Hello,

We are a university research group studying how several small aircraft can share the same airspace. We need a battery-powered aircraft with four rotors as our test bed. We will assemble, repair and rewire the aircraft ourselves, about six a year.

Each one should take off at no more than 1.1 kg, carry another 1 kg of experiment, and fly for 15 minutes without that payload. With the payload it must bank to 30 degrees for a few seconds. Our experiments sit on plates 110 mm square and up to 40 mm deep, with four M3 clearance holes on a 100 mm square. To pass our doors and fit our shelves, the aircraft may be 850 mm square and 320 mm high at most.

We fly indoors, and outdoors on dry days. Learners will brush flat walls and land hard. The blades must not be the first thing to touch a wall, and damage should be repairable on a bench with hand tools. The pilot must see at a glance which way the aircraft points.

It has to carry equipment that we already use: an inertial unit of 90 x 64 x 25 mm and 75 g, which needs protection from rotor vibration, a computer of 89 x 63 mm with a radio card, and a GPS receiver board of 71 x 46 mm, whose antenna needs open sky. A small ultrasonic ranger must see the ground.

We change batteries all day, so that must need no tools and must not restart the computers. On the ground we want the motors dead while the electronics run. In the air, a radio command or loss of the radio link must stop the rotors.

Cost matters moderately. This is a mid-priced research tool, but the parts that break should be cheap to replace.

Regards,
The flight test group

The designer's answer:

## What the rotors must lift

The 1.1 kg target plus payload is 2.1 kg. My parts add up to more: about 1.37 kg with loose leads, an estimate still to be weighed. I therefore size the drives for 2.37 kg.

| Case | Thrust per rotor | Torque | Motor current |
|---|---|---|---|
| Hover, empty | 3.4 N | 0.055 N m | 6.7 A |
| Hover, 1 kg aboard | 5.8 N | 0.094 N m | 11.3 A |
| 30° bank, 1 kg aboard | 5.8 / cos 30° = 6.7 N | 0.109 N m | 12.9 A |
| Full throttle | 8 N | 0.13 N m | 15.3 A |

Torque scales with thrust from the full-throttle point at 7,200 rpm. Current is torque / 0.0087 N m per ampere, plus 0.4 A without load.

The 2210 outrunner takes 12 A continuously and 18 A for 60 s. By calculation laden hover is therefore continuous, but by only 6% on an estimated mass, so the motors' heat must be measured; the bank is a short-term load. Each controller is rated at 25 A. The propeller sits directly on the motor's shaft, with no reducer. Opposite rotors turn the same way and neighbours turn opposite ways, so torque differences give yaw.

## Propeller size against the door

With the same gaps between blades and round them, at 2.1 kg:

| Propeller | Ideal power per rotor | Overall width |
|---|---|---|
| 8 inch | 41 W | 661 mm |
| **10 inch** | 33 W | 763 mm |
| 12 inch | 28 W | 865 mm |

Twelve inches misses the 850 mm limit, and eight costs a quarter more power. I take 10 x 4.5 inch, with the rotors on a 400 mm square.

## A tower instead of one plate

The pack, interface board, computer, inertial unit and microcontroller cover about 30,500 mm² side by side. On a single plate they would fill a 175 mm square with no gap for plugs, leads or fixings, and at 220 mm its corners already reach the blade circles. Three stacked decks of 166 mm keep 35 mm clear in plan, edge trim included.

- **Lowest deck:** the battery, with the interface board over it and the cell alarm beside it.
- **Middle deck:** the computer, GPS receiver and microcontroller on top, the inertial unit below.
- **Top deck:** the antenna on a foil ground plane above, the payload below.

Four M4 nylon rods run through tubular columns on a 124 mm square and clamp the stack from the top. Solid bushes fill the deck cores at the columns, so the clamp does not crush the foam. The payload's M3 bosses stand on lugs of the top bushes, which brings its weight to the columns.

## Arms that pull out before they split

Bonded joints would be lighter, but a crash would then destroy tube and fitting together. I clamp carbon tubes between split halves that stand 0.6 mm apart, so the screws squeeze the tube and friction alone keeps it from pulling out.

Full thrust acts 177 mm beyond the column strap's edge: 8 x 177 = 1,420 N mm. In the 6 x 4 mm inner arm that is 1,420 / 17 = 83 MPa. A 5 mm bore would see 1,420 / 11 = 129 MPa, still below the several hundred that carbon tube bears in bending, but would bend half as much again. The outer arm carries only the guard, so it has the thin wall. Each core tube between the columns takes up to 0.71 of the moment at the column axis, about 1,100 N mm, or 100 MPa.

## Keeping the blades level with the guard

A motor standing on the arm would put its propeller more than 31 mm above the guard bars. I hang the motor below, and its shaft passes up between the inner and outer arm. The blades then run 14 mm above the bars' plane.

A mount clamped on round tubes could roll about them. The lower brace strap therefore has a flat nose that lies on a shelf of the mount. Two cross braces hold the strap level, and the tubes can still pull out.

## Quiet for the inertial unit, a view for the ranger

Four pairs of gel bushes give 8 x 0.5 = 4 N/mm. With 75 g that is a natural frequency of 37 Hz, against 78 Hz for the rotors in empty hover, so about a third of the rotors' vibration passes. Spin-up crosses the resonance near 2,200 rpm.

The ranger hangs from a cross brace, outside the blade circles and 52 mm beyond the landing block.

## Materials and processes for six aircraft a year

The commonest machined part is needed 48 times a year, too few to pay for a mould.

| Pieces | Material | Process and what it asks |
|---|---|---|
| Deck skins, cores | 0.2 mm phenolic laminate, 4 mm foam | laser; flat outlines |
| Landing block | foam | milled; pockets open upward, with undercut ledges |
| Edge trim | foam | sawn, mitred |
| Battery and roof pads | foam | laser |
| Columns, most bushes, posts | PA6 | turned; round forms |
| Top bushes, straps, corners, ranger bracket | PA6 | milled; grooves open at the split |
| Motor mounts, caps | acetal | milled; it takes up little water, so the seats keep their size |
| Collet | aluminium 7075-T6 | turned, slit, broached |
| Propeller driver | aluminium 6061-T6 | turned |
| Ground plane | aluminium 5052-H32 foil | laser |
| Interface board | FR4 | etched, drilled, soldered |
| Arms, core tubes, braces, guard | carbon tube | bought, cut to length |

Motors, propellers, controllers, pack, cell alarm, warning label, sensors and fasteners are bought.

The landing block would weigh 290 g if solid, at 150 kg/m³. I leave 37 mm pillars under the columns and pocket the rest.

## Power, leads and battery changes

The pack gives 11.1 V and 4.2 Ah. It sits between two foam pads and slides out once one hook-and-loop strap is open. A changeover socket feeds the electronics meanwhile. Pulling the arming link cuts only the motor supply.

Motor leads hang in slack loops to a tie on each arm, then run down to controllers beside the lower columns. Each controller is tied to its column, since one that hung in its leads could break them in flight. Unlike signal leads have plugs with different pin counts.

## Building and opening it

1. Bond the decks, and screw and bond the rods into the lowest one.
2. Stack the interface board, lower columns and middle deck.
3. Lay the lower fitting halves in a flat jig, add the tubes, and close the frame from above. Fit the motors and ranger.
4. Stack the middle columns, frame, upper columns and top deck. Tighten the four nuts and lock them with jam nuts.
5. Plug in the leads and fit the propellers. The pack goes in next, the arming link last.

For repairs, the same nuts open the tower from the top.

## Check against the brief

| Target | Verdict |
|---|---|
| 1.1 kg at take-off | Missed: about 1.37 kg, estimated. I see no cheap way to shed 270 g: would the group accept 1.45 kg with the larger pack below? |
| 1 kg payload | To be tested: the drives need 11.3 A of 12 A by calculation, on an estimated mass; the fittings need a load test |
| 15 minutes empty | Missed by calculation: 46.6 Wh / 178 W = 16 min to a flat pack, 13 min with a fifth held back. A thicker 5.5 Ah pack, with the interface board raised 8 mm to clear it, gives 0.8 x 61 Wh / 194 W = 15 min at 1.45 kg, with nothing to spare, so a timed flight must confirm it; laden hover then takes 11.6 A |
| 30° bank, laden | To be tested: 6.7 N, or 2.45 x 9.81 / (4 x cos 30°) = 6.9 N with the larger pack, of the 7.7 N that the current cap leaves, by calculation at 11.1 V, for under a minute. On a low pack, 6.9 N needs about 11.1 x √(6.9 / 8) = 10.3 V |
| Payload plate | Met: 114 mm between columns for 110, 49 mm deep for 40, and M3 bosses on a 100 mm square |
| 850 mm square, 320 mm high | Met: 763 mm and 279 mm |
| Wall touched before blades | Met on flat walls: the corners lead the bars by 3.5 mm and the blades by 54 mm, or about 40 mm in a 30° bank |
| Hard landings, bench repair | To be tested |
| Heading visible | To be tested at flying distance: one red corner, 26 x 35 mm |
| Equipment carried, open sky | Met: the middle deck has posts for the 90 x 64 x 25 mm unit and the 89 x 63 and 71 x 46 mm boards, and only one nylon rod end stands higher than the antenna |
| Ranger sees the ground | To be tested: the landing block's lower edge lies 19° off its axis |
| Vibration protection | To be tested: a third passes by calculation |
| Tool-free pack change | Met: one strap, and plugs that pull out by hand |
| Electronics stay on, motors dead on the ground | To be tested with the board's circuit |
| Radio stop | To be tested |
| Moderate cost, cheap spares | Not shown: the aircraft and the parts that break must be costed before release |

Weak spots, of which all but the last stay open until the questions, sums and tests named here are settled:

- **Guard:** it is a light fence. A post pushing beside a blade tip could bow solid 2.5 mm bars into the blades, so the bars are 6 x 5 mm tube, 17 times as stiff for 17 g more. They must still pass a push test across their 45 mm gap. A hand can bow a bar too, or reach over it, and be cut: a label on the top deck warns to keep hands off until the rotors stand still. Is that enough among learners, or does the group want netting round the rotors?
- **Blows straight in along an arm:** the tubes butt on the ends of their grooves and cannot slip. Which part then breaks first must be worked out.
- **Blade roots:** they pass less than 2 mm above the mount caps' screws. How far a hard landing bends them down must be worked out; if they can touch, a taller propeller driver on a longer collet must lift them.
- **Laden flight:** power grows to 178 x (2.37 / 1.37)^1.5 = 405 W, so a full pack is flat after about 7 minutes. The brief sets no laden time: would that do for the experiments?
- **Main fuse:** full throttle draws about 62 A at 11.1 V, and more on a full pack, through a 60 A time-lag fuse, so it must stay brief. A blown fuse drops the aircraft, so the microcontroller limits the throttles by the pack's voltage, which it reads, to a draw of 60 A. That leaves 7.7 N per rotor. The limit must still be checked on the bench.
- **Pack:** it has no protection circuit of its own and relies on the fuses and the controllers' low-voltage cut-off. That cut-off stops the rotors, so it is set no higher than 3.2 V a cell, and a cell alarm on the balance lead calls for landing at 3.5 V. On the ground the same alarm calls for unplugging before the electronics drain the pack too far. Whether the pilot hears it over the rotors must be tested.
- **Exposure:** the tower is open, so it flies only in the dry.

The model that follows doesn't have the larger pack and the raised interface board yet, which await the answer on weight. They hold up its release, and so do the questions, sums, costing and tests above.

design.py (build123d, millimetres) builds the pieces and their assembly, and ends with product, the parts list, where each made piece names the folder of its shop programs. Its other words: bodies: what moves as one, the first standing still; joins: how the copies of a body hold; joints: a tree, each at 0 in the pose drawn; cables: drawn only; order: each copy with the way it comes from, and how far; show: about six seconds of the product at work; in_place: wound, tied or threaded where it sits; carries: the load of its use; yearly: how many are made in a year; spec: the ratings, loads, sizes and flows of such a product; drives: what moves each axis; tools: tool points with their payload; balances: it walks, flies, swims or balances. Part 1 of 2:

FILE: design.py
"""II research quadrotor. The tower is square to x and y, the arms lie on the diagonals."""
import math

from build123d import *


# ---- Layout: half sides of the four squares, and the tower's storeys
GUARD, ROTOR, BRACE, COLUMN = 375, 200, 168, 62
LOW_Z = 59  # underside of the lowest deck
LOWER_COLUMN_L, MIDDLE_COLUMN_L, UPPER_COLUMN_L = 91, 40, 55
DIAGONALS = (135, 45, -45, -135)  # arms of rotors 1 to 4; rotor 1 stands at the red corner
SIDES = (0, 90, 180, 270)
BLADE_ANGLES = (5, 60, 0, 115)
ROTOR_R, BRACE_R, COLUMN_R, CORNER_R = (half * math.sqrt(2) for half in (ROTOR, BRACE, COLUMN, GUARD))
BRANCH = 135  # angle at which braces, core tubes and guard bars leave an arm

# ---- Holes
M2_CLEAR, M2_5_CLEAR, M3_CLEAR, M4_CLEAR = 2.2, 2.7, 3.4, 4.3
LEAD_IN = 0.3
BOND = 0.2  # play round what is bonded into a deck

# ---- Carbon tubes, bought cut to length, and where each begins, from the point at which the axes of its fitting meet
TUBE_D = 6
THICK_BORE, THIN_BORE = 4, 5
COLUMN_SEAT, MOUNT_SEAT, BRACE_SEAT, GUARD_SEAT, CORNER_SEAT = 7, 13, 10.5, 11, 3
INNER_ARM_L, OUTER_ARM_L = 175, 231
CORE_TUBE_L, BRACE_L, GUARD_L = 2 * (COLUMN - COLUMN_SEAT), 2 * (BRACE - BRACE_SEAT), 2 * (GUARD - GUARD_SEAT)

# ---- Split fittings: the halves stand apart, so that their screws squeeze the tubes
SPLIT = 0.3  # from the tubes' plane to each half
FITTING_SCREW = 2.5  # through the top half, tapped in the bottom one
STRAP_TOP, STRAP_BOTTOM, STRAP_ROUND = 4.5, 5.5, 1  # the bottom half gives two diameters of thread, and the screw ends flush
BRACE_STRAP_PLAN, BRACE_STRAP_RIM = [(0, 0), (-11.5, 11.5), (-14.5, 6), (-14.5, -6), (-11.5, -11.5)], 4
BRACE_STRAP_SCREWS = [(-14.5, 6), (-14.5, -6)]
NOSE_L, NOSE_W = 18.5, 13  # the bottom half reaches out to the motor mount
LAP_L, LAP_DEPTH = 6, 4  # the flat on which that nose lies on the mount, below the tubes' plane
COLUMN_STRAP_PLAN = [(14, 5.8), (2, 3), (-8.5, 8.5), (-10, 0), (-8.5, -8.5), (2, -3), (14, -5.8)]
COLUMN_STRAP_RIM, COLUMN_STRAP_WAIST = 4, 8
COLUMN_STRAP_SCREWS = [(14, 5.8), (14, -5.8), (-10, 0)]
COLUMN_RECESS_D, COLUMN_RECESS = 10.3, 1  # locates the column
CORNER_PLAN, CORNER_RIM = [(0, 0), (-13, 11), (-13, -11)], 6.5
CORNER_TOP, CORNER_ROUND = 7.5, 4
CORNER_SCREWS, CORNER_SEAT_D, CORNER_SEAT_DEPTH = [(-14.5, 6), (-14.5, -6)], 5.5, 3
GROOVE_RUN = 32  # grooves run out past the rim

# ---- Motor mount
MOUNT_L, MOUNT_W, MOUNT_DISC, MOUNT_BOTTOM, MOUNT_CORNER, MOUNT_BLEND = 52, 16, 26, 6, 2, 4
MOUNT_BORE, MOUNT_PLATE, MOUNT_SEAT_D = 8, 5, 6.2
CAP_L, CAP_TOP, CAP_EDGE = 13, 4.5, 0.4
CAP_X = (MOUNT_L - CAP_L) / 2
CAP_SCREWS = [(x, y) for x in (-3.5, 3.5) for y in (-5.4, 5.4)]
MOUNT_TAPS = [(side * CAP_X + x, y) for side in (-1, 1) for x, y in CAP_SCREWS]
# Standard face of a 22 mm outrunner: four M3 at 16 and 19 mm
MOTOR_HOLES = [(pitch / 2 * math.cos(math.radians(a)), pitch / 2 * math.sin(math.radians(a))) for pitch, a in ((16, 45), (19, 135), (16, 225), (19, 315))]

# ---- Motor, size 2210: depths below its mounting face
MOTOR_D, MOTOR_FACE_D, MOTOR_L, MOTOR_WALL = 27.7, 24, 27, 1
BASE_TAPER, BASE_L, RING_TOP, RING_END, CONE_TOP, CONE_END, CONE_D, BELL_HUB_D = 6, 9, 9.4, 19.5, 20.5, 25.5, 14, 8
BASE_PLATE, BEARING_TUBE_D, BEARING_LAND_D = 3.5, 8.5, 5.4
BEARING_D, BEARING_W, INNER_RING_D, OUTER_RING_BORE = 6.35, 2.8, 4.5, 4.6
STATOR_D, STATOR_TOP, STATOR_L, YOKE_D, TEETH, TOOTH_W, TIP_L, SLOT_W = 22, RING_TOP, 10, 11.5, 12, 1.6, 0.8, 1.2
COIL_PLAN, COIL_HEAD = [(6.1, -1.45), (9.9, -2.4), (9.9, 2.4), (6.1, 1.45)], 1.6
MAGNETS, MAGNET_GAP, AIR_GAP, RING_WALL = 14, 1.6, 0.25, 1.25
SHAFT_D, SHAFT_OUT = 3.175, 15  # standard 1/8 inch motor shaft
CLIP_GROOVE_D, CLIP_D, CLIP_T, SHIM_T = 2.3, 6, 0.6, 0.3
LEADS_OUT, LEADS_DEPTH, LEADS_W, LEADS_H = 14.5, 6.5, 7.6, 2.6

# ---- Propeller and collet adapter: heights above the arms' plane
COLLET_Z, COLLET_L, COLLET_D, STUD_D, STUD_THREAD = 1.5, 24, 7, 5, 10  # M5 stud for a standard 5 mm propeller hub
TAPER_L, COLLET_BORE_L, COLLET_PILOT_D, COLLET_PILOT_L, COLLET_SLIT, COLLET_SLIT_L = 6, 7.3, 3, 8.5, 0.5, 8  # the shaft's end stops on the step in the bore
STUD_KEY, STUD_KEY_L, STUD_KEY_PILOT, STUD_KEY_PILOT_L = 2.5, 3, 2.55, 4  # socket for a standard 2.5 mm hexagon key
DRIVER_Z, DRIVER_D, DRIVER_BORE = 2.5, 9, 5.1
HUB_Z, HUB_D, HUB_H, BLADE_Z, PROP_PITCH, ROOT_ANGLE = 8.5, 11, 9, 14, 114, 32
BLADE = [(3.5, 6.5, 3.6), (12, 10, 3), (25, 18, 2.3), (45, 26, 1.9), (70, 29, 1.6), (95, 25, 1.3), (113, 18, 1), (122, 12, 0.8), (127, 5, 0.6)]  # radius, chord, thickness
FOIL = [(0.4, 0.62, -0.12), (0.15, 1, 0), (-0.2, 0.8, 0.12)]  # along the chord, back and face, in thicknesses

DECK, SKIN, CORE = 166, 0.2, 4
DECK_T = CORE + 2 * SKIN
CELLS, CELL_WEB = {"low": 14, "middle": 14, "top": 10}, 2
EDGE_CELL, EDGE_PITCH, EDGE_CELLS = 3.5, 5.5, 29
WINDOW_X, WINDOW = 32, (46, 66, 3)
VENT = (30, 80, 6)  # in the middle deck, under the computer
BUSH_D, SPIGOT_D, SPIGOT_L = 10.5, 7.7, 3
COLUMN_D, COLUMN_BORE, COLUMN_EDGE = 10, 8, 0.2
COLUMNS = [(-COLUMN, COLUMN), (COLUMN, COLUMN), (COLUMN, -COLUMN), (-COLUMN, -COLUMN)]
MID_Z = LOW_Z + DECK_T + LOWER_COLUMN_L  # underside of the middle deck
ARM_Z = MID_Z + DECK_T + MIDDLE_COLUMN_L + STRAP_BOTTOM - COLUMN_RECESS  # plane of the tubes
COLUMN_FEET = (LOW_Z + DECK_T, MID_Z + DECK_T, ARM_Z + STRAP_TOP - COLUMN_RECESS)
TOP_Z = COLUMN_FEET[2] + UPPER_COLUMN_L  # underside of the top deck
ROD_FOOT, ROD_L, LONG_ROD_L = LOW_Z + SKIN, 214, 220
TRIM_LIP, TRIM_NOSE, TRIM_GRIP, TRIM_ROUND = 2, 2.5, 4.5, 2
GROUND_PLANE, GROUND_PLANE_T, GROUND_PLANE_CORNER = 138, 0.1, 7
LABEL, LABEL_Y = (80, 12, 0.1), 76  # between the ground plane and the deck's rear edge

# ---- Landing block
BLOCK, BLOCK_H, BLOCK_CORNER = 184, LOW_Z - TRIM_LIP, 3
BLOCK_WALL, BLOCK_FLOOR, LEDGE_T = 5, 3, 4
PILLAR_IN, PILLAR_TOP_OUT, LEDGE_IN = COLUMN - 7, DECK / 2 - 6, DECK / 2 - 4  # from the centre
PILLAR_CORNER, LEDGE_CORNER, POCKET_CORNER = 10, 8, 13

# ---- Equipment in the tower
POST_D, POST_SPIGOT_D, POST_THREAD, POST_HOLE = 7, 5.5, 8, 9
BOARD_FOOT_D, INERTIAL_FOOT_D = 14, 9  # feet that lie between a deck's skins
PAYLOAD, PAYLOAD_SCREW, LUG_BLEND = 50, 3, 4  # four tapped bosses on a square of twice that half side
PAYLOAD_HOLES, LUG_L = [(x * PAYLOAD / COLUMN, y * PAYLOAD / COLUMN) for x, y in COLUMNS], (COLUMN - PAYLOAD) * math.sqrt(2)
END_BUSH_PEGS = [(0, SPIGOT_D), (-LUG_L, POST_D)]
BOARD_T, INTERFACE_T, PAD_T = 1.6, 1.2, 2
BATTERY, BATTERY_EDGE = (50, 150, 25), 4
BATTERY_Z = LOW_Z + DECK_T + PAD_T
BATTERY_PAD = (BATTERY[0] - 2 * BATTERY_EDGE, 100)
ALARM, ALARM_AT = (25, 40, 11), (-53, -10)  # beside the pack
BELT_W, BELT_T, BELT_LAP = 16, 1.2, 40
BOARD_W, BOARD_L, BOARD_CORNER, BOARD_HOLE, BOARD_POST_L = 76, 116, 3, 3.2, 35
BOARD_POST_X, BOARD_POST_Y = 33, 53
BOARD_POSTS = [(x, y) for x in (-BOARD_POST_X, BOARD_POST_X) for y in (-BOARD_POST_Y, BOARD_POST_Y)]
BOARD_Z = LOW_Z + DECK_T + BOARD_POST_L
ROOF_PAD = (16, 60, BOARD_POST_L - PAD_T - BATTERY[2])  # fills the gap between pack and board
IMU, IMU_FLANGE, IMU_CASE_L, IMU_SOCKET = (64, 90, 25), 3, 68, (9, 12)
IMU_POSTS = [(x, y) for x in (-26, 26) for y in (-39.5, 39.5)]
GEL_D, GEL_T, GEL_NECK_D, GEL_NECK_L, GEL_BORE = 10, 5, 7, 1.4, 5  # as fitted, 0.5 shorter than free
IMU_POST_L, IMU_SCREW, IMU_WASHER = 2 * GEL_T + IMU_FLANGE, 2.5, (9, 2.7, 0.8)
IMU_Z = MID_Z - GEL_T
COMPUTER, COMPUTER_AT, COMPUTER_POST_L, GPS_SPACER_L = (89, 63), (14.5, -22.5), 5, 15
GPS, GPS_AT = (71, 46), (8, -30)
GPS_POSTS = [(GPS_AT[0] + x, GPS_AT[1] + y) for x in (-32, 32) for y in (-19.5, 19.5)]
COMPUTER_Z = MID_Z + DECK_T + COMPUTER_POST_L
GPS_Z = COMPUTER_Z + BOARD_T + GPS_SPACER_L
MICRO, MICRO_X, MICRO_POST_L = (35, 80), -54.5, 18  # behind the ribbon
MICRO_POSTS = [(MICRO_X + x, y) for x in (-13.5, 13.5) for y in (-36, 36)]
MICRO_Z = MID_Z + DECK_T + MICRO_POST_L
PATCH_Z = TOP_Z + DECK_T + GROUND_PLANE_T
TAPE, TAPE_X, COAX_D = (25, 30, 0.2), -30, 2
WHIP_AT, WHIP_LEAN, WHIP_L, WHIP_FOOT = (-73, 30), 47, 145, 6
ESC, ESC_TOP = (8, 22, 31), 135
TIE_W, TIE_T, TIE_HEAD, ARM_TIE_R, ARM_TIE_TAIL = 2.5, 1, (3.6, 4.7, 4.5), 134, 16
PHASE_D, PHASE_PITCH, PHASE_DROP = 2.2, 2.4, 4.3
PHASE_SAG, SAG_R = (20, 30, 38, 40), 212  # slack of each motor's leads under its arm
BULLET_D, BULLET_L, BULLET_R, BULLET_PITCH, BULLET_DROP = 3.6, 16, 151, 4.4, 7

# ---- Ranger under the front brace
RANGER, RANGER_X, CAN_D, CAN_L, CAN_X = (50, 20), -12, 16, 12, 13
BRACKET_H, BRACKET_WALL, BRACKET_CORNER, BRACKET_INSIDE, BRACKET_DROP = 10, 6, 1.5, 3.5, 11.4
RANGER_SCREWS = [(-22, 7), (22, -7)]
HANGER_X, HANGER_W, HANGER_T, HANGER_GAP, HANGER_HOLE, HANGER_END, HANGER_SCREW = 12.5, 8, 1.2, 0.2, 7.6, 11.2, 2.5
RANGER_CURL = [(-51, -94, 176), (-51, -94, 148), (-26, -96, 130), (-11, -90, 142), (-18, -74, 148), (-34, -68, 134), (-43, -76, 108)]  # its lead's slack, under the middle deck's edge
RANGER_LEADS = [(-1.5, "#b8303c"), (-0.5, "#e0602c"), (0.5, "#d9c85a"), (1.5, "black")]  # pins 1 to 4, in pitches from the plug's middle: 5 V, SDA, SCL and ground
RANGER_AT = Pos(RANGER_X, -BRACE + TUBE_D / 2 + HANGER_T + RANGER[1] / 2, ARM_Z - BRACKET_DROP)

# ---- Keyed connectors to their standards (XT60, XT30, XH 2.5 mm, IDC 2 x 10): width, height, socket's length, depth of its mouth, plug's length
XH_WAYS, XH_PITCH, XH_ENDS = (2, 3, 4, 5), 2.5, 4.9
CONNECTORS = {"XT60": (15.5, 8.2, 18, 7, 9), "XT60F": (15.5, 8.2, 9.5, 7, 9), "XT30": (10.2, 5.2, 13, 5, 7), "IDC": (33, 9, 9, 6.5, 6),
              **{f"XH{ways}": ((ways - 1) * XH_PITCH + XH_ENDS, 6, 11.5, 5, 3) for ways in XH_WAYS}}
SHROUD, KEY, PLUG_GRIP = 0.8, 1.2, 0.03
LANYARD_D, LANYARD_L, LANYARD_W, LANYARD_BEND, LANYARD_ROOT = 3, 38, 38, 12, 7  # a finger's loop behind the deck's rear edge
POWER_Y, SIGNAL_Y = 37, 23.5
# Sockets of the interface board: kind, the middle of the mouth, and the way it faces. Each XH pin-out has a pin count of its own, so that unlike leads cannot be swapped
SOCKETS = {
    "battery": ("XT60", 12, -BOARD_L / 2, -90),
    "arming": ("XT60F", 8, BOARD_L / 2, 90),
    "ranger": ("XH4", -21.5, -BOARD_L / 2, -90),
    "inertial": ("XH5", BOARD_W / 2, 8, 0),
    "computer": ("XH2", -22, BOARD_L / 2, 90),
    "ribbon": ("IDC", -BOARD_W / 2, 0, 180),
    **{f"power {n}": ("XT30", BOARD_W / 2 * x / COLUMN, POWER_Y * y / COLUMN, 180 * (x < 0)) for n, (x, y) in enumerate(COLUMNS, 1)},
    **{f"signal {n}": ("XH3", BOARD_W / 2 * x / COLUMN, SIGNAL_Y * y / COLUMN, 180 * (x < 0)) for n, (x, y) in enumerate(COLUMNS, 1)},
    "changeover": ("XT30", BOARD_W / 2, -8, 0),
}
RIBBON_W, RIBBON_T = 25.4, 1
RIBBON_LOOP = [(-90, 176, 10), (-97, 159, 25), (-101, 140, 35), (-103, 121, 35), (-98, 105, 20), (-85, 99, 5), (-70, 102, 0), (-56, 104, 0)]  # x, z, twist

# ---- Standard fasteners: head diameter and height; nuts across flats and height; washers bore, outside and thickness
PAN_HEADS, CAP_HEADS, BUTTON_HEADS = {2: (4, 1.6), 2.5: (5, 2.1)}, {2: (3.8, 2), 3: (5.5, 3)}, {2.5: (4.7, 1.4), 3: (5.7, 1.65)}
KEYS = {3.8: 1.5, 4.7: 1.5, 5.5: 2.5, 5.7: 2}  # hexagon key, by the head's diameter
NUTS, THIN_NUTS, LOCK_COLLAR = {4: (7, 3.2), 5: (8, 4.7)}, {4: (7, 2)}, 1.5
WASHERS = {4: (4.3, 9, 0.8), 5: (5.3, 10, 1)}

ON = (Align.CENTER, Align.CENTER, Align.MIN)
UNDER = (Align.CENTER, Align.CENTER, Align.MAX)
FLIP = Rot(180, 0, 0)


# ======== Airframe ========

def make_tube(outside, bore, length):
    with BuildPart() as tube:
        with BuildSketch(Plane.YZ):
            Circle(outside / 2)
            Circle(bore / 2, mode=Mode.SUBTRACT)
        extrude(amount=length)
    return tube.part


def groove(d, angle, start):
    """The room for a tube that leaves a fitting at that angle. Its round end is the tube's stop."""
    with BuildPart() as room:
        with BuildSketch():
            with Locations(((start + GROOVE_RUN) / 2, 0)):
                SlotCenterToCenter(GROOVE_RUN - start, d)
            split(bisect_by=Plane.XZ)
        revolve(axis=Axis.X)
    return room.part.rotate(Axis.X, 90).rotate(Axis.Z, angle)


BRACE_STRAP_GROOVES = [(TUBE_D, 180, -NOSE_L - TUBE_D / 2), (TUBE_D, BRANCH, BRACE_SEAT), (TUBE_D, -BRANCH, BRACE_SEAT)]
COLUMN_STRAP_GROOVES = [(TUBE_D, angle, COLUMN_SEAT) for angle in (0, BRANCH, -BRANCH)]
CORNER_GROOVES = [(TUBE_D, 180, CORNER_SEAT), (TUBE_D, BRANCH, GUARD_SEAT), (TUBE_D, -BRANCH, GUARD_SEAT)]
MOUNT_GROOVES = [(TUBE_D, angle, MOUNT_SEAT) for angle in (0, 180)]


def rounded_plan(points, rim, waist=0):
    with BuildSketch() as plan:
        Polygon(*points, align=None)
        offset(amount=rim)
        if waist:
            fillet(plan.vertices().sort_by_distance((0, 0, 0))[:2], waist)
    return plan.sketch


def fitting_half(plan, top, edge, grooves, screws, hole):
    """Half of a split fitting, above the tubes' plane. A bottom half is turned over in the frame."""
    with BuildPart() as half:
        with BuildSketch(Plane.XY.offset(SPLIT)):
            add(plan)
        extrude(amount=top - SPLIT)
        fillet(half.edges().group_by(Axis.Z)[-1], edge)
        add([groove(*g) for g in grooves], mode=Mode.SUBTRACT)
        with Locations(*screws):
            Hole(hole / 2)
    return half.part


def brace_strap_plan(nose):
    if not nose:
        return rounded_plan(BRACE_STRAP_PLAN, BRACE_STRAP_RIM)
    tip, side = NOSE_L - BRACE_STRAP_RIM, NOSE_W / 2 - BRACE_STRAP_RIM
    return rounded_plan([(-side, -side), (tip, -side), (tip, side), (-side, side), *BRACE_STRAP_PLAN[1:]], BRACE_STRAP_RIM, COLUMN_STRAP_WAIST)


def make_brace_strap_top():
    """Joins two cross braces to an arm."""
    return fitting_half(brace_strap_plan(nose=False), STRAP_TOP, STRAP_ROUND, BRACE_STRAP_GROOVES, BRACE_STRAP_SCREWS, M2_5_CLEAR)


def make_brace_strap_bottom():
    """The braces hold it level, and the flat on its nose holds the motor mount level; the tubes stay free to slip in a crash."""
    with BuildPart() as strap:
        add(fitting_half(brace_strap_plan(nose=True), STRAP_BOTTOM, STRAP_ROUND, BRACE_STRAP_GROOVES, BRACE_STRAP_SCREWS, FITTING_SCREW))
        with Locations((NOSE_L, 0, LAP_DEPTH)):
            Box(2 * LAP_L, 2 * NOSE_W, STRAP_BOTTOM, align=ON, mode=Mode.SUBTRACT)
    return strap.part


def column_strap(height, hole):
    """Joins an arm and two core tubes to a column."""
    plan = rounded_plan(COLUMN_STRAP_PLAN, COLUMN_STRAP_RIM, COLUMN_STRAP_WAIST)
    with BuildPart() as strap:
        add(fitting_half(plan, height, STRAP_ROUND, COLUMN_STRAP_GROOVES, COLUMN_STRAP_SCREWS, hole))
        with Locations((0, 0, height)):
            CounterBoreHole(M4_CLEAR / 2, COLUMN_RECESS_D / 2, COLUMN_RECESS)
    return strap.part


def make_column_strap_top():
    return column_strap(STRAP_TOP, M2_5_CLEAR)


def make_column_strap_bottom():
    return column_strap(STRAP_BOTTOM, FITTING_SCREW)


def corner_half(hole):
    """Joins two guard bars to an arm's tip."""
    return fitting_half(rounded_plan(CORNER_PLAN, CORNER_RIM), CORNER_TOP, CORNER_ROUND, CORNER_GROOVES, CORNER_SCREWS, hole)


def make_corner_top():
    with BuildPart() as top:
        add(corner_half(M2_5_CLEAR))
        with Locations(*[(x, y, CORNER_TOP) for x, y in CORNER_SCREWS]):
            Hole(CORNER_SEAT_D / 2, CORNER_SEAT_DEPTH)
    return top.part


def make_corner_bottom():
    return corner_half(FITTING_SCREW)


def mount_plan():
    with BuildSketch() as plan:
        with Locations((-LAP_L / 2, 0)):
            RectangleRounded(MOUNT_L + LAP_L, MOUNT_W, MOUNT_CORNER)
        Circle(MOUNT_DISC / 2)
        fillet([v for v in plan.vertices() if abs(abs(v.Y) - MOUNT_W / 2) < 0.01 and abs(v.X) < MOUNT_DISC / 2], MOUNT_BLEND)
    return plan.sketch


def make_motor_mount():
    """The motor hangs under the disc; its shaft passes up between the inner and the outer arm. The shelf at the inner end lies under the brace strap's nose."""
    with BuildPart() as mount:
        with BuildSketch(Plane.XY.offset(-MOUNT_BOTTOM)):
            add(mount_plan())
        extrude(amount=MOUNT_BOTTOM - SPLIT)
        add([groove(*g) for g in MOUNT_GROOVES], mode=Mode.SUBTRACT)
        with Locations((-MOUNT_L / 2 - LAP_L, 0, -LAP_DEPTH)):
            Box(2 * LAP_L, 2 * MOUNT_W, LAP_DEPTH, align=ON, mode=Mode.SUBTRACT)
        Hole(MOUNT_BORE / 2)
        with Locations(*[(x, y, -SPLIT) for x, y in MOTOR_HOLES]):
            CounterBoreHole(M3_CLEAR / 2, MOUNT_SEAT_D / 2, MOUNT_BOTTOM - SPLIT - MOUNT_PLATE)
        with Locations(*MOUNT_TAPS):
            Hole(2 / 2)  # M2
    return mount.part


def cap_plan():
    with BuildSketch() as plan:
        RectangleRounded(CAP_L, MOUNT_W, MOUNT_CORNER)
    return plan.sketch


def make_mount_cap():
    with BuildPart() as cap:
        with BuildSketch(Plane.XY.offset(SPLIT)):
            add(cap_plan())
        extrude(amount=CAP_TOP - SPLIT)
        chamfer(cap.edges().group_by(Axis.Z)[-1], CAP_EDGE)
        Cylinder(TUBE_D / 2, 2 * CAP_L, rotation=(0, 90, 0), mode=Mode.SUBTRACT)
        with Locations(*CAP_SCREWS):
            Hole(M2_CLEAR / 2)
    return cap.part


# ======== Tower ========

def make_column(length):
    with BuildPart() as column:
        with BuildSketch():
            Circle(COLUMN_D / 2)
            Circle(COLUMN_BORE / 2, mode=Mode.SUBTRACT)
        extrude(amount=length)
        chamfer(column.edges().filter_by(GeomType.CIRCLE), COLUMN_EDGE)
    return column.part


def make_lower_column():
    return make_column(LOWER_COLUMN_L)


def make_middle_column():
    return make_column(MIDDLE_COLUMN_L)


def make_upper_column():
    return make_column(UPPER_COLUMN_L)


def make_middle_bush():
    """Fills the core between two columns, and locates each by a spigot through the skin."""
    with BuildPart() as bush:
        Cylinder(BUSH_D / 2, CORE, align=ON)
        with Locations((0, 0, CORE / 2)):
            Cylinder(SPIGOT_D / 2, DECK_T + 2 * SPIGOT_L)
        ends = bush.edges().group_by(Axis.Z)
        chamfer(ends[0] + ends[-1], LEAD_IN)
        Hole(M4_CLEAR / 2)
    return bush.part


def end_bush_plan(play=0):
    with BuildSketch() as plan:
        Circle((BUSH_D + play) / 2)
        with Locations((-LUG_L / 2, 0)):
            SlotCenterToCenter(LUG_L, POST_D + play)
        fillet(plan.vertices().sort_by_distance((-BUSH_D / 2, 0, 0))[:2], LUG_BLEND)
    return plan.sketch


def make_end_bush():
    """Fills the top deck's core over a column. Its lug has a tapped boss for the payload, whose weight so goes straight into the column."""
    with BuildPart() as bush:
        extrude(end_bush_plan(), amount=CORE)
        for x, d in END_BUSH_PEGS:
            with Locations((x, 0, CORE)):
                Cylinder(d / 2, SKIN + SPIGOT_L, align=ON)
        chamfer(bush.edges().group_by(Axis.Z)[-1], LEAD_IN)
        Hole(M4_CLEAR / 2)
        with Locations((-LUG_L, 0)):
            Hole(PAYLOAD_SCREW / 2)
    return bush.part


def make_post(length):
    """Bonded through a deck, and tapped M3 for a board."""
    with BuildPart() as post:
        Cylinder(POST_D / 2, length, align=ON)
        Cylinder(POST_SPIGOT_D / 2, DECK_T, align=UNDER)
        ends = post.edges().group_by(Axis.Z)
        chamfer(ends[0] + ends[-1], LEAD_IN)
        with Locations((0, 0, length)):
            Hole(3 / 2, POST_HOLE if length > POST_HOLE else None)
    return post.part


def make_footed_post(d, foot, length, tap):
    """Its foot fills the core and is shut in between the two skins, bonded to both."""
    top = CORE + SKIN + length
    with BuildPart() as post:
        Cylinder(foot / 2, CORE, align=ON)
        Cylinder(d / 2, top, align=ON)
        chamfer(post.edges().group_by(Axis.Z)[-1], LEAD_IN)
        with Locations((0, 0, top)):
            Hole(tap / 2, POST_HOLE if length > POST_HOLE else None)
    return post.part


# Diameter, foot, length beyond the skin, and thread
FOOT_BUSH, BOARD_POST = (SPIGOT_D, BUSH_D, SPIGOT_L, 4), (POST_D, BOARD_FOOT_D, BOARD_POST_L, 3)
INERTIAL_POST = (GEL_BORE, INERTIAL_FOOT_D, IMU_POST_L, IMU_SCREW)


def make_foot_bush():
    """Locates a lower column and anchors its tie rod, so that no nut lies under the lowest deck."""
    return make_footed_post(*FOOT_BUSH)


def make_board_post():
    return make_footed_post(*BOARD_POST)


def make_inertial_post():
    return make_footed_post(*INERTIAL_POST)


def make_computer_post():
    return make_post(COMPUTER_POST_L)


def make_microcontroller_post():
    return make_post(MICRO_POST_L)


# Each deck's holes (places, diameter in the skins, diameter in the core), and its openings (x, width, length, corner radius)
COLUMN_HOLES = (COLUMNS, SPIGOT_D, BUSH_D)
DECKS = {
    "low": ([COLUMN_HOLES, (BOARD_POSTS, *BOARD_POST[:2]), ([WHIP_AT], POST_SPIGOT_D, POST_SPIGOT_D)], []),
    "middle": ([COLUMN_HOLES, (IMU_POSTS, *INERTIAL_POST[:2]), (GPS_POSTS + MICRO_POSTS, POST_SPIGOT_D, POST_SPIGOT_D)], [(0, *VENT)]),
    "top": ([COLUMN_HOLES, (PAYLOAD_HOLES, POST_D, POST_D)], [(side * WINDOW_X, *WINDOW) for side in (-1, 1)]),
}


def deck_plan(deck, core):
    holes, openings = DECKS[deck]
    with BuildSketch() as plan:
        Rectangle(DECK, DECK)
        if core and deck == "top":
            with PolarLocations(COLUMN_R, len(DIAGONALS), DIAGONALS[0]):
                add(end_bush_plan(BOND), mode=Mode.SUBTRACT)
        else:
            for places, in_skin, in_core in holes:
                with Locations(*places):
                    Circle(((in_core if core else in_skin) + BOND) / 2, mode=Mode.SUBTRACT)
        for x, width, length, corner in openings:
            with Locations((x, 0)):
                RectangleRounded(width, length, corner, mode=Mode.SUBTRACT)
    return plan.sketch


def make_skin(deck):
    with BuildPart() as skin:
        extrude(deck_plan(deck, core=False), amount=SKIN)
    return skin.part


def cells(deck):
    """Centres of the honeycomb's cells; the core stays solid round holes and along edges."""
    holes, openings = DECKS[deck]
    pitch = CELLS[deck] + CELL_WEB
    wide, long = CELLS[deck] / 2 + CELL_WEB, CELLS[deck] / math.sqrt(3) + CELL_WEB
    count, edge = int(DECK / pitch), (DECK - EDGE_CELL * (deck == "top")) / 2
    grid = [((i + j % 2 / 2) * pitch, j * pitch * math.sqrt(3) / 2) for j in range(-count, count + 1) for i in range(-count, count + 1)]
    return [(x, y) for x, y in grid if abs(x) + wide < edge and abs(y) + long < edge
            and all(math.dist((x, y), p) > long + d / 2 for places, _, d in holes for p in places)
            and all(abs(x - at) > width / 2 + wide or abs(y) > length / 2 + long for at, width, length, _ in openings)]


def make_core(deck):
    with BuildPart() as core:
        with BuildSketch():
            add(deck_plan(deck, core=True))
            with Locations(*cells(deck)):
                RegularPolygon(CELLS[deck] / 2, 6, major_radius=False, rotation=30, mode=Mode.SUBTRACT)
            if deck == "top":  # its bare edge shows open cells
                with PolarLocations(DECK / 2, 4), GridLocations(0, EDGE_PITCH, 1, EDGE_CELLS):
                    RegularPolygon(EDGE_CELL / 2, 6, major_radius=False, mode=Mode.SUBTRACT)
        extrude(amount=CORE)
    return core.part


def make_low_skin():
    return make_skin("low")


def make_middle_skin():
    return make_skin("middle")


def make_top_skin():
    return make_skin("top")


def make_low_core():
    return make_core("low")


def make_middle_core():
    return make_core("middle")


def make_top_core():
    return make_core("top")


def trim_section():
    """The deck's edge lies at x = 0, its inside toward -x."""
    with BuildSketch() as section:
        with Locations((-TRIM_GRIP, 0)):
            Rectangle(TRIM_GRIP + TRIM_NOSE, DECK_T + 2 * TRIM_LIP, align=(Align.MIN, Align.CENTER))
        fillet(section.vertices().group_by(Axis.X)[-1], TRIM_ROUND)
        Rectangle(2 * TRIM_GRIP, DECK_T, align=(Align.MAX, Align.CENTER), mode=Mode.SUBTRACT)
    return section.sketch


def make_edge_trim():
    with BuildPart() as trim:
        with BuildSketch(Plane.YZ):
            add(trim_section())
        extrude(amount=DECK, both=True)
        for side in (-1, 1):
            split(bisect_by=Plane((side * DECK / 2, 0, 0), z_dir=(-side, 1, 0)))  # mitres
    return trim.part


def make_ground_plane():
    """Foil, bonded burr side down right out to its rim, which so lies flat on the deck."""
    with BuildPart() as plane:
        with BuildSketch():
            RectangleRounded(GROUND_PLANE, GROUND_PLANE, GROUND_PLANE_CORNER)
            with Locations(*COLUMNS):
                Circle(M4_CLEAR / 2, mode=Mode.SUBTRACT)
        extrude(amount=GROUND_PLANE_T)
    return plane.part


def pocket_plan(reach, corner):
    """A cross between the block's four pillars."""
    with BuildSketch() as plan:
        with PolarLocations(0, 2, angular_range=180):
            RectangleRounded(2 * reach, 2 * PILLAR_IN, corner)
        fillet([v for v in plan.vertices() if abs(abs(v.X) - abs(v.Y)) < 0.01], PILLAR_CORNER)
    return plan.sketch


def make_landing_block():
    """Each column stands over a solid corner pillar, whose top bears on the deck; between the pillars, the walls' ledges lie under the edge trim."""
    with BuildPart() as block:
        with BuildSketch():
            RectangleRounded(BLOCK, BLOCK, BLOCK_CORNER)
        extrude(amount=BLOCK_H)
        Box(2 * PILLAR_TOP_OUT, 2 * PILLAR_TOP_OUT, LOW_Z, align=ON)
        for reach, corner, top in ((LEDGE_IN, LEDGE_CORNER, LOW_Z), (BLOCK / 2 - BLOCK_WALL, POCKET_CORNER, BLOCK_H - LEDGE_T)):
            with BuildSketch(Plane.XY.offset(BLOCK_FLOOR)):
                add(pocket_plan(reach, corner))
            extrude(amount=top - BLOCK_FLOOR, mode=Mode.SUBTRACT)
    return block.part


def make_pad(width, length, thick):
    with BuildPart() as pad:
        with BuildSketch():
            RectangleRounded(width, length, PAD_T)
        extrude(amount=thick)
    return pad.part


def make_battery_pad():
    return make_pad(*BATTERY_PAD, PAD_T)


def make_roof_pad():
    """Under the interface board: it keeps the pack down, and off the solder pins."""
    return make_pad(*ROOF_PAD)


def make_interface_board():
    with BuildPart() as board:
        with BuildSketch():
            RectangleRounded(BOARD_W, BOARD_L, BOARD_CORNER)
            with Locations(*BOARD_POSTS):
                Circle(BOARD_HOLE / 2, mode=Mode.SUBTRACT)
        extrude(amount=INTERFACE_T)
    return board.part


def bracket_plan():
    with BuildSketch() as plan:
        Rectangle(*RANGER)
        with Locations((0, BRACKET_WALL)):
            RectangleRounded(RANGER[0] - 2 * BRACKET_WALL, RANGER[1], BRACKET_INSIDE, mode=Mode.SUBTRACT)
        ends = plan.vertices().group_by(Axis.Y)
        fillet(ends[0] + ends[-1], BRACKET_CORNER)
    return plan.sketch


def make_ranger_bracket():
    with BuildPart() as bracket:
        extrude(bracket_plan(), amount=BRACKET_H)
        with Locations(*RANGER_SCREWS):
            Hole(2 / 2)  # M2
        with Locations(Plane.XZ.offset(RANGER[1] / 2)), Locations(*[(x, BRACKET_DROP - HANGER_HOLE) for x in (-HANGER_X, HANGER_X)]):
            Hole(HANGER_SCREW / 2)  # tapped
    return bracket.part


# ======== Rotor drive ========

def turned(*profile):
    """A solid of revolution from (diameter, z) corners."""
    with BuildPart() as solid:
        with BuildSketch(Plane.XZ):
            Polygon(*[(d / 2, z) for d, z in profile], align=None)
        revolve(axis=Axis.Z)
    return solid.part


def taper_d(z):
    """Diameter of the collet's taper at that height above its foot."""
    return COLLET_D - (COLLET_D - STUD_D) * z / TAPER_L


def make_collet():
    """The propeller nut draws the slit taper into the driver, which closes it on the motor's shaft. A key in the stud's tip holds the collet while the lock nut is turned."""
    with BuildPart() as collet:
        Cone(COLLET_D / 2, STUD_D / 2, TAPER_L, align=ON)
        Cylinder(STUD_D / 2, COLLET_L, align=ON)
        chamfer(collet.edges().group_by(Axis.Z)[-1], 2 * LEAD_IN)
        with Locations(-Plane.XY):
            CounterSinkHole(SHAFT_D / 2, SHAFT_D / 2 + LEAD_IN, COLLET_BORE_L, 90)
            Hole(COLLET_PILOT_D / 2, COLLET_PILOT_L)
        Box(2 * COLLET_D, COLLET_SLIT, COLLET_SLIT_L, align=ON, mode=Mode.SUBTRACT)
        with Locations((0, 0, COLLET_L)):
            Hole(STUD_KEY_PILOT / 2, STUD_KEY_PILOT_L)
        with BuildSketch(Plane.XY.offset(COLLET_L)):
            RegularPolygon(STUD_KEY / 2, 6, major_radius=False)
        extrude(amount=-STUD_KEY_L, mode=Mode.SUBTRACT)
    return collet.part


DRIVER_H, DRIVER_MOUTH = HUB_Z - DRIVER_Z, taper_d(DRIVER_Z - COLLET_Z)


def make_propeller_driver():
    with BuildPart() as driver:
        Cylinder(DRIVER_D / 2, DRIVER_H, align=ON)
        chamfer(driver.edges().filter_by(GeomType.CIRCLE), LEAD_IN)
        Cone(DRIVER_MOUTH / 2, taper_d(DRIVER_Z - COLLET_Z + DRIVER_H) / 2, DRIVER_H, align=ON, mode=Mode.SUBTRACT)
        Hole(DRIVER_BORE / 2)
    return driver.part


def make_propeller(hand):
    """10 x 4.5 inch; hand 1 turns anticlockwise seen from above, -1 clockwise."""
    with BuildPart() as blade:
        for radius, chord, thick in BLADE:
            angle = min(math.degrees(math.atan(PROP_PITCH / (2 * math.pi * radius))), ROOT_ANGLE)
            with BuildSketch(Plane((radius, 0, BLADE_Z - HUB_Z), (0, 1, 0), (1, 0, 0)).rotated((hand * angle, 0, 0))):
                with BuildLine():
                    nose, tail = (hand * chord / 2, -thick / 2), (-hand * chord / 2, -thick / 2)
                    Spline(nose, *[(hand * at * chord, (back - 0.5) * thick) for at, back, _ in FOIL], tail)
                    Spline(nose, *[(hand * at * chord, (face - 0.5) * thick) for at, _, face in FOIL], tail)
                make_face()
        loft()
    with BuildPart() as propeller:
        Cylinder(HUB_D / 2, HUB_H, align=ON)
        with PolarLocations(0, 2):
            add(blade.part)
        Hole(DRIVER_BORE / 2)
    return propeller.part


def make_motor_base():
    inside = MOTOR_D - 2 * MOTOR_WALL
    with BuildPart() as base:
        add(turned((BEARING_D, 0), (MOTOR_FACE_D, 0), (MOTOR_D, -BASE_TAPER), (MOTOR_D, -BASE_L), (inside, -BASE_L), (inside, -BASE_TAPER), (MOTOR_FACE_D, -BASE_PLATE),
                   (BEARING_TUBE_D, -BASE_PLATE), (BEARING_TUBE_D, -RING_END), (BEARING_D, -RING_END), (BEARING_D, BEARING_W - RING_END),
                   (BEARING_LAND_D, BEARING_W - RING_END), (BEARING_LAND_D, -BEARING_W), (BEARING_D, -BEARING_W)))
        with Locations(*MOTOR_HOLES):
            Hole(3 / 2, BASE_PLATE)  # M3
        with PolarLocations(MOTOR_D / 2, 4), Locations((0, 0, -LEADS_DEPTH)):
            Box(MOTOR_D - STATOR_D, LEADS_W, LEADS_H, mode=Mode.SUBTRACT)  # three vents, and the way out for the leads
    return base.part


def make_motor_stator():
    with BuildPart() as stator:
        with BuildSketch(Plane.XY.offset(-STATOR_TOP)):
            Circle(STATOR_D / 2)
            Circle(STATOR_D / 2 - TIP_L, mode=Mode.SUBTRACT)
            with PolarLocations(STATOR_D / 2, TEETH, 180 / TEETH):
                Rectangle(4 * TIP_L, SLOT_W, mode=Mode.SUBTRACT)
            Circle(YOKE_D / 2)
            with PolarLocations(0, TEETH):
                Rectangle((STATOR_D - TIP_L) / 2, TOOTH_W, align=(Align.MIN, Align.CENTER))
            Circle(BEARING_TUBE_D / 2, mode=Mode.SUBTRACT)
        extrude(amount=-STATOR_L)
    return stator.part


def make_motor_winding():
    top = COIL_HEAD - STATOR_TOP
    with BuildPart() as coil:
        with BuildSketch(Plane.XY.offset(top)):
            Polygon(*COIL_PLAN, align=None)
        extrude(amount=-STATOR_L - 2 * COIL_HEAD)
        with Locations((0, 0, -STATOR_TOP)):
            Box(STATOR_D, TOOTH_W, STATOR_L, align=UNDER, mode=Mode.SUBTRACT)
    with BuildPart() as winding:
        with PolarLocations(0, TEETH):
            add(coil.part)
        with BuildSketch(Plane.XY.offset(top)):  # links between the coils
            Circle(STATOR_D / 2 - 2)
            Circle(YOKE_D / 2 + 1, mode=Mode.SUBTRACT)
        extrude(amount=1)
        with Locations((-LEADS_OUT, 0, -LEADS_DEPTH)):  # the three leads' ends
            Box(LEADS_OUT - YOKE_D / 2 - 1.5, LEADS_W, LEADS_H, align=(Align.MIN, Align.CENTER, Align.CENTER))
    return winding.part


def make_ring(outside, bore, length):
    with BuildPart() as ring:
        Cylinder(outside / 2, length, align=ON)
        Hole(bore / 2)
    return ring.part


def make_motor_magnets():
    with BuildPart() as magnets:
        with BuildSketch(Plane.XY.offset(-STATOR_TOP)):
            Circle(MOTOR_D / 2 - RING_WALL)
            Circle(STATOR_D / 2 + AIR_GAP, mode=Mode.SUBTRACT)
            with PolarLocations(MOTOR_D / 2 - RING_WALL - AIR_GAP, MAGNETS):  # a film of glue holds them in a ring
                Rectangle(2, MAGNET_GAP, align=(Align.MAX, Align.CENTER), mode=Mode.SUBTRACT)
        extrude(amount=-STATOR_L)
    return magnets.part


def make_motor_bell():
    inside = MOTOR_D - 2 * MOTOR_WALL
    with BuildPart() as bell:
        add(turned((SHAFT_D, -RING_END), (INNER_RING_D, -RING_END), (INNER_RING_D, -CONE_TOP), (BELL_HUB_D, -CONE_TOP - 1), (BELL_HUB_D, 1.3 - CONE_END), (CONE_D - 1, 1.3 - CONE_END),
                   (inside, 0.7 - CONE_TOP), (inside, -RING_END), (MOTOR_D, -RING_END), (MOTOR_D, -CONE_TOP), (CONE_D, -CONE_END), (BELL_HUB_D, -CONE_END), (BELL_HUB_D, -MOTOR_L), (SHAFT_D, -MOTOR_L)))
        with PolarLocations((MOTOR_D + CONE_D) / 4 - 0.5, 6):
            Hole(2)  # vents between six spokes
    return bell.part


def make_motor_shaft():
    with BuildPart() as shaft:
        with Locations((0, 0, SHAFT_OUT)):
            Cylinder(SHAFT_D / 2, SHAFT_OUT + MOTOR_L, align=UNDER)
        chamfer(shaft.edges().filter_by(GeomType.CIRCLE), LEAD_IN)
        with BuildSketch(Plane.XY.offset(SHIM_T)):
            Circle(SHAFT_D)
            Circle(CLIP_GROOVE_D / 2, mode=Mode.SUBTRACT)
        extrude(amount=CLIP_T, mode=Mode.SUBTRACT)
    return shaft.part


def make_motor_clip():
    """The shaft's clip on its shim."""
    with BuildPart() as clip:
        with BuildSketch(Plane.XY.offset(SHIM_T)):
            Circle(CLIP_D / 2)
            Circle(CLIP_GROOVE_D / 2, mode=Mode.SUBTRACT)
            Rectangle(CLIP_D, 0.8 * CLIP_GROOVE_D, align=(Align.MIN, Align.CENTER), mode=Mode.SUBTRACT)
        extrude(amount=CLIP_T)
        add(make_ring(INNER_RING_D, SHAFT_D, SHIM_T))
    return clip.part


# ======== Bought equipment, to its outside sizes ========

def make_battery():
    with BuildPart() as pack:
        Box(*BATTERY, align=ON)
        fillet(pack.edges(), BATTERY_EDGE)
    return pack.part


def band(centres, radii, thick):
    """A band drawn round a bundle: straight between arcs of these radii about these centres, anticlockwise."""
    with BuildSketch() as plan:
        for grow, mode in ((thick, Mode.ADD), (0, Mode.SUBTRACT)):
            touch = []
            for k, (centre, radius) in enumerate(zip(centres, radii)):
                a, b, other = Vector(centre), Vector(centres[(k + 1) % len(centres)]), radii[(k + 1) % len(radii)]
                out = (b - a).normalized().rotate(Axis.Z, -math.degrees(math.acos((radius - other) / (b - a).length)))
                touch += [a + out * (radius + grow), b + out * (other + grow)]
            with BuildLine():
                for k in range(0, len(touch), 2):
                    run = Line(touch[k], touch[k + 1])
                    TangentArc(touch[k + 1], touch[(k + 2) % len(touch)], tangent=run % 1)
            make_face(mode=mode)
    return plan.sketch


def make_battery_strap():
    """Looped round two board posts and lapped over the pack's bare end. The rear strap stays shut as the end stop; the front one opens to let the pack slide out."""
    x, y = BATTERY[0] / 2 - BATTERY_EDGE, BATTERY[1] / 2 - BATTERY_EDGE
    posts = [(-BOARD_POST_X, BOARD_POST_Y), (BOARD_POST_X, BOARD_POST_Y)]
    with BuildPart() as strap:
        with BuildSketch():
            add(band([*posts, (x, y), (-x, y)], [POST_D / 2] * 2 + [BATTERY_EDGE] * 2, BELT_T))
            split(bisect_by=Plane.XZ.offset(-BOARD_POST_Y), keep=Keep.BOTTOM)
            with Locations(*posts):
                Circle(POST_D / 2 + BELT_T)
                Circle(POST_D / 2, mode=Mode.SUBTRACT)
            with Locations((0, BATTERY[1] / 2 + BELT_T)):
                Rectangle(BELT_LAP, 2 * BELT_T)
        extrude(amount=BELT_W / 2, both=True)
    return strap.part


def make_inertial_unit():
    with BuildPart() as unit:
        with BuildSketch():
            RectangleRounded(*IMU[:2], 4)
            with Locations(*IMU_POSTS):
                Circle(GEL_NECK_D / 2, mode=Mode.SUBTRACT)
        extrude(amount=-IMU_FLANGE)
        Box(IMU[0], IMU_CASE_L, IMU[2], align=UNDER)
        fillet(unit.edges().group_by(Axis.Z)[0], 2)
        with BuildSketch(Plane.XZ.offset(-IMU_CASE_L / 2)), Locations((0, -IMU[2] / 2)):
            Circle(IMU_SOCKET[0] / 2)
        extrude(amount=-IMU_SOCKET[1])
    return unit.part


def make_gel_bush():
    """One on each side of the inertial unit's flange, with its neck in the hole."""
    with BuildPart() as bush:
        Cylinder(GEL_D / 2, GEL_T, align=ON)
        Cylinder(GEL_NECK_D / 2, GEL_NECK_L, align=UNDER)
        Hole(GEL_BORE / 2)
    return bush.part


def make_module(size, centre, holes, hole=BOARD_HOLE):
    """The bare board of a bought module."""
    with BuildPart() as board:
        with BuildSketch():
            with Locations(centre):
                RectangleRounded(*size, 1.5)
            with Locations(*holes):
                Circle(hole / 2, mode=Mode.SUBTRACT)
        extrude(amount=BOARD_T)
    return board.part


def make_block(length, width, height):
    """A chip, can or plug housing on a bought module."""
    with BuildPart() as block:
        Box(length, width, height, align=ON)
        chamfer(block.edges().group_by(Axis.Z)[-1], LEAD_IN)
    return block.part


HEADER, CHIP, RADIO_CARD, GPS_CAN, COAX_JACK = (8, 8, 6), (14, 14, 1.6), (43, 36, 4), (34, 28, 5), (5, 5, 5)
COMPUTER_HEADERS = {"power": (17, 4), "gps": (34, 4), "micro": (-12, 4), "radio": (-25, 4)}
GPS_HEADER, GPS_JACK, MICRO_HEADER = (26, -12), (-24, -36), (-42, 26)


def make_patch_antenna():
    with BuildPart() as patch:
        with BuildSketch():
            RectangleRounded(28, 28, 2)
        extrude(amount=4)
        with BuildSketch(Plane.XY.offset(4)):
            RectangleRounded(25, 25, 3)
        extrude(amount=4)
        with BuildSketch(Plane.XY.offset(8)):
            Rectangle(19, 19)
        extrude(amount=0.2)
    return patch.part


def make_lead_tape():
    """Holds the antenna's lead down on the ground plane."""
    length, width, thick = TAPE
    with BuildPart() as tape:
        with BuildSketch(Plane.YZ):
            Rectangle(width, thick, align=(Align.CENTER, Align.MIN))
            for across, mode in ((COAX_D + 2 * thick, Mode.ADD), (COAX_D, Mode.SUBTRACT)):
                Rectangle(across, COAX_D / 2, align=(Align.CENTER, Align.MIN), mode=mode)
                with Locations((0, COAX_D / 2)):
                    Circle(across / 2, mode=mode)
            split(bisect_by=Plane.XZ, keep=Keep.BOTTOM)
        extrude(amount=length / 2, both=True)
    return tape.part

def make_whip_antenna():
    with BuildPart() as whip:
        Cylinder(POST_SPIGOT_D / 2, DECK_T, align=UNDER)
        Cylinder(POST_D / 2, WHIP_FOOT + POST_D / 2, align=ON)
        with Locations(Location((0, 0, WHIP_FOOT), (0, -WHIP_LEAN, 0))):
            Cylinder(0.6, WHIP_L, align=ON)
            Cone(2.2, 1.2, 0.45 * WHIP_L, align=ON)  # sheath
            with Locations((0, 0, 0.7 * WHIP_L)):
                Cylinder(1.4, 5)  # loading coil
    return whip.part


def make_ranger_can():
    with BuildPart() as can:
        Cylinder(CAN_D / 2, CAN_L, align=UNDER)
        with Locations((0, 0, -CAN_L)):
            Cylinder(CAN_D / 2 - 1.5, 1, align=ON, mode=Mode.SUBTRACT)
    return can.part


def make_hanger_strap():
    r = TUBE_D / 2
    with BuildPart() as strap:
        with BuildSketch(Plane.YZ):
            Circle(r + HANGER_T)
            with Locations((r + HANGER_T, 0)):
                Rectangle(2 * HANGER_T + HANGER_GAP, HANGER_END, align=Align.MAX)
            with Locations((r, 0)):
                Rectangle(HANGER_GAP, HANGER_END, align=Align.MAX, mode=Mode.SUBTRACT)
            Circle(r, mode=Mode.SUBTRACT)
        extrude(amount=HANGER_W / 2, both=True)
        with Locations(Plane.XZ), Locations((0, -HANGER_HOLE)):
            Hole(M2_5_CLEAR / 2)
    return strap.part


def make_speed_controller():
    with BuildPart() as controller:
        Box(*ESC, align=UNDER)
        fillet(controller.edges().filter_by(Axis.Z), 2.5)
        with Locations((0, -7, -ESC[2]), (0, 7, -ESC[2])):
            Cylinder(3, 9, align=UNDER)  # capacitors
    return controller.part


def make_phase_connector():
    """A 2 mm bullet plug in its socket, each in shrink sleeve."""
    with BuildPart() as connector:
        Cylinder(BULLET_D / 2, BULLET_L, align=ON)
        chamfer(connector.edges().filter_by(GeomType.CIRCLE), (BULLET_D - PHASE_D) / 3)
    return connector.part


def make_tie(centres, radii, tail=0):
    """A cable tie; its head stands on the side toward +x, at y = 0."""
    with BuildPart() as tie:
        extrude(band(centres, radii, TIE_T), amount=TIE_W / 2, both=True)
        with Locations((centres[1][0] + radii[1] + TIE_T / 2, 0)):
            Box(*TIE_HEAD, align=(Align.MIN, Align.CENTER, Align.CENTER))
            if tail:
                Box(tail, TIE_T, TIE_W, align=(Align.MIN, Align.CENTER, Align.CENTER))
    return tie.part


def make_arm_tie():
    return make_tie([(0, 0), (PHASE_DROP, -PHASE_PITCH), (PHASE_DROP, PHASE_PITCH)], [TUBE_D / 2, 1.4, 1.4], ARM_TIE_TAIL)


def make_lead_tie():
    return make_tie([(0, -PHASE_PITCH), (0, PHASE_PITCH)], [1.4, 1.4])


def make_controller_tie():
    near, far, side = COLUMN_D / 2 + 2.5, COLUMN_D / 2 + ESC[0] - 2.5, ESC[1] / 2 - 2.5
    return make_tie([(near, -side), (far, -side), (far, side), (near, side), (0, 0)], [2.5] * 4 + [COLUMN_D / 2])


def keyed_mouth(kind, tight=0):
    width, height = CONNECTORS[kind][:2]
    with BuildSketch(Plane.YZ) as mouth:
        with Locations((0, height / 2)):
            Rectangle(width - 2 * SHROUD + tight, height - 2 * SHROUD + tight)
        chamfer(mouth.vertices().group_by(Axis.X)[-1], KEY)
    return mouth.sketch


def make_socket(kind):
    """It lies on the board, with its mouth at x = 0 facing +x."""
    width, height, length, depth, _ = CONNECTORS[kind]
    with BuildPart() as socket:
        Box(length, width, height, align=(Align.MAX, Align.CENTER, Align.MIN))
        extrude(keyed_mouth(kind), amount=-depth, mode=Mode.SUBTRACT)
    return socket.part


def make_plug(kind):
    width, height, _, depth, length = CONNECTORS[kind]
    with BuildPart() as plug:
        extrude(keyed_mouth(kind, PLUG_GRIP), amount=-depth)
        chamfer(plug.edges().group_by(Axis.X)[0], LEAD_IN)
        Box(length, width, height, align=(Align.MIN, Align.CENTER, Align.MIN))
    return plug.part


def make_female_socket(kind):
    """Its nose stands out past the board's edge: the pack's plug, also female, cannot go on it, and its live contact is covered."""
    width, height, length, depth, _ = CONNECTORS[kind]
    with BuildPart() as socket:
        extrude(keyed_mouth(kind, PLUG_GRIP), amount=depth)
        chamfer(socket.edges().group_by(Axis.X)[-1], LEAD_IN)
        Box(length, width, height, align=(Align.MAX, Align.CENTER, Align.MIN))
    return socket.part


def make_arming_link():
    """A male plug with its two pins bridged. A finger pulls its lanyard while the thumb bears on the deck's edge."""
    width, height, _, depth, length = CONNECTORS["XT60F"]
    back = depth + length
    with BuildPart() as link:
        Box(back, width, height, align=(Align.MIN, Align.CENTER, Align.MIN))
        extrude(keyed_mouth("XT60F"), amount=depth, mode=Mode.SUBTRACT)
        with BuildLine(Plane.XY.offset(height / 2)) as cord:
            half = [(back - LANYARD_D, LANYARD_ROOT / 2), (back + LANYARD_L, LANYARD_W / 2)]
            FilletPolyline(*half, *[(x, -y) for x, y in reversed(half)], radius=LANYARD_BEND)
        with BuildSketch(Plane(cord.line @ 0, z_dir=cord.line % 0)):
            Circle(LANYARD_D / 2)
        sweep(path=cord.line)
    return link.part


def socket_place(name):
    _, x, y, facing = SOCKETS[name]
    return Location((x, y, BOARD_Z + INTERFACE_T), (0, 0, facing))


MICRO_SOCKET = Location((MICRO_X - MICRO[0] / 2, 0, MICRO_Z + BOARD_T), (0, 0, 180))


def make_ribbon():
    """The flat cable from plug to plug, as it hangs round the middle deck."""
    _, height, _, _, length = CONNECTORS["IDC"]
    ends = [(place * Pos(length, 0, height / 2)).position for place in (MICRO_SOCKET, socket_place("ribbon"))]
    points = [ends[0], *[Vector(x, 0, z) for x, z, _ in RIBBON_LOOP], ends[1]]
    twists = [0, *[twist for _, _, twist in RIBBON_LOOP], 0]
    spans = [(b - a).length for a, b in zip(points, points[1:])]
    marks = [sum(spans[:k]) / sum(spans) for k in range(len(points))]
    path = Edge.make_spline(points, [Vector(-1, 0, 0), Vector(1, 0, 0)])
    with BuildPart() as ribbon:
        for u in (k / 24 for k in range(25)):
            k = max(i for i in range(len(spans)) if marks[i] <= u)
            twist = twists[k] + (twists[k + 1] - twists[k]) * (u - marks[k]) / (marks[k + 1] - marks[k])
            across = Vector(0, 1, 0).rotate(Axis((0, 0, 0), path % u), -twist)
            with BuildSketch(Plane(path @ u, across, path % u)):
                Rectangle(RIBBON_W, RIBBON_T)
        loft()
    return ribbon.part


# ======== Standard fasteners ========

def make_screw(heads, d, length):
    across, height = heads[d]
    with BuildPart() as screw:
        Cylinder(across / 2, height, align=ON)
        fillet(screw.edges().group_by(Axis.Z)[-1], height * (0.1 if heads is CAP_HEADS else 0.6))
        with BuildSketch(Plane.XY.offset(height)):
            if heads is PAN_HEADS:
                with PolarLocations(0, 2, angular_range=180):
                    Rectangle(0.85 * d, 0.2 * d)
            else:
                RegularPolygon(KEYS[across] / 2, 6, major_radius=False)
        extrude(amount=-0.55 * height, mode=Mode.SUBTRACT)
        Cylinder(d / 2, length, align=UNDER)
        chamfer(screw.edges().group_by(Axis.Z)[0], 0.12 * d)
    return screw.part


def make_nut(d, sizes=NUTS):
    flats, height = sizes[d]
    with BuildPart() as nut:
        Cylinder(0.58 * flats, height, align=ON)
        chamfer(nut.edges().filter_by(GeomType.CIRCLE), 0.07 * flats)
        with BuildSketch():
            RegularPolygon(flats / 2, 6, major_radius=False)
        extrude(amount=height, mode=Mode.INTERSECT)
        Hole(d / 2)
    return nut.part


def make_lock_nut(d):
    flats, height = NUTS[d]
    with BuildPart() as nut:
        add(make_nut(d))
        with Locations((0, 0, height)):
            Cylinder(0.47 * flats, LOCK_COLLAR, align=ON)  # holds the nylon insert
        fillet(nut.edges().group_by(Axis.Z)[-1], LOCK_COLLAR / 2)
        Hole(d / 2)
    return nut.part


def make_washer(d):
    bore, outside, thick = WASHERS[d]
    return make_ring(outside, bore, thick)


def make_rod(length):
    with BuildPart() as rod:
        Cylinder(4 / 2, length, align=UNDER)  # M4
        chamfer(rod.edges().filter_by(GeomType.CIRCLE), 0.5)
    return rod.part


# ======== Places ========

ARMS = [Rot(0, 0, angle) * Pos(0, 0, ARM_Z) for angle in DIAGONALS]
AT_COLUMN, AT_BRACE, AT_ROTOR, AT_CORNER = ([arm * Pos(r, 0, 0) for arm in ARMS] for r in (COLUMN_R, BRACE_R, ROTOR_R, CORNER_R))
MOTORS = [place * Pos(0, 0, -MOUNT_BOTTOM) for place in AT_ROTOR]
PROPELLERS = [place * Pos(0, 0, HUB_Z) * Rot(0, 0, blade - arm) for place, blade, arm in zip(AT_ROTOR, BLADE_ANGLES, DIAGONALS)]
# Each controller is tied to its column
ESC_TIES = [Location((x, y, ESC_TOP - ESC[2] / 2), (0, 0, 180 * (x < 0))) for x, y in COLUMNS]
ESCS = [tie * Pos((COLUMN_D + ESC[0]) / 2, 0, ESC[2] / 2) for tie in ESC_TIES]
HANGERS = [Pos(RANGER_X + x, -BRACE, ARM_Z) for x in (-HANGER_X, HANGER_X)]


def square_of(half, length):
    return [Rot(0, 0, side) * Pos(-length / 2, half, ARM_Z) for side in SIDES]


def on_columns(z):
    return [Pos(x, y, z) for x, y in COLUMNS]


def sockets_of(kind):
    return [name for name, socket in SOCKETS.items() if socket[0] == kind]
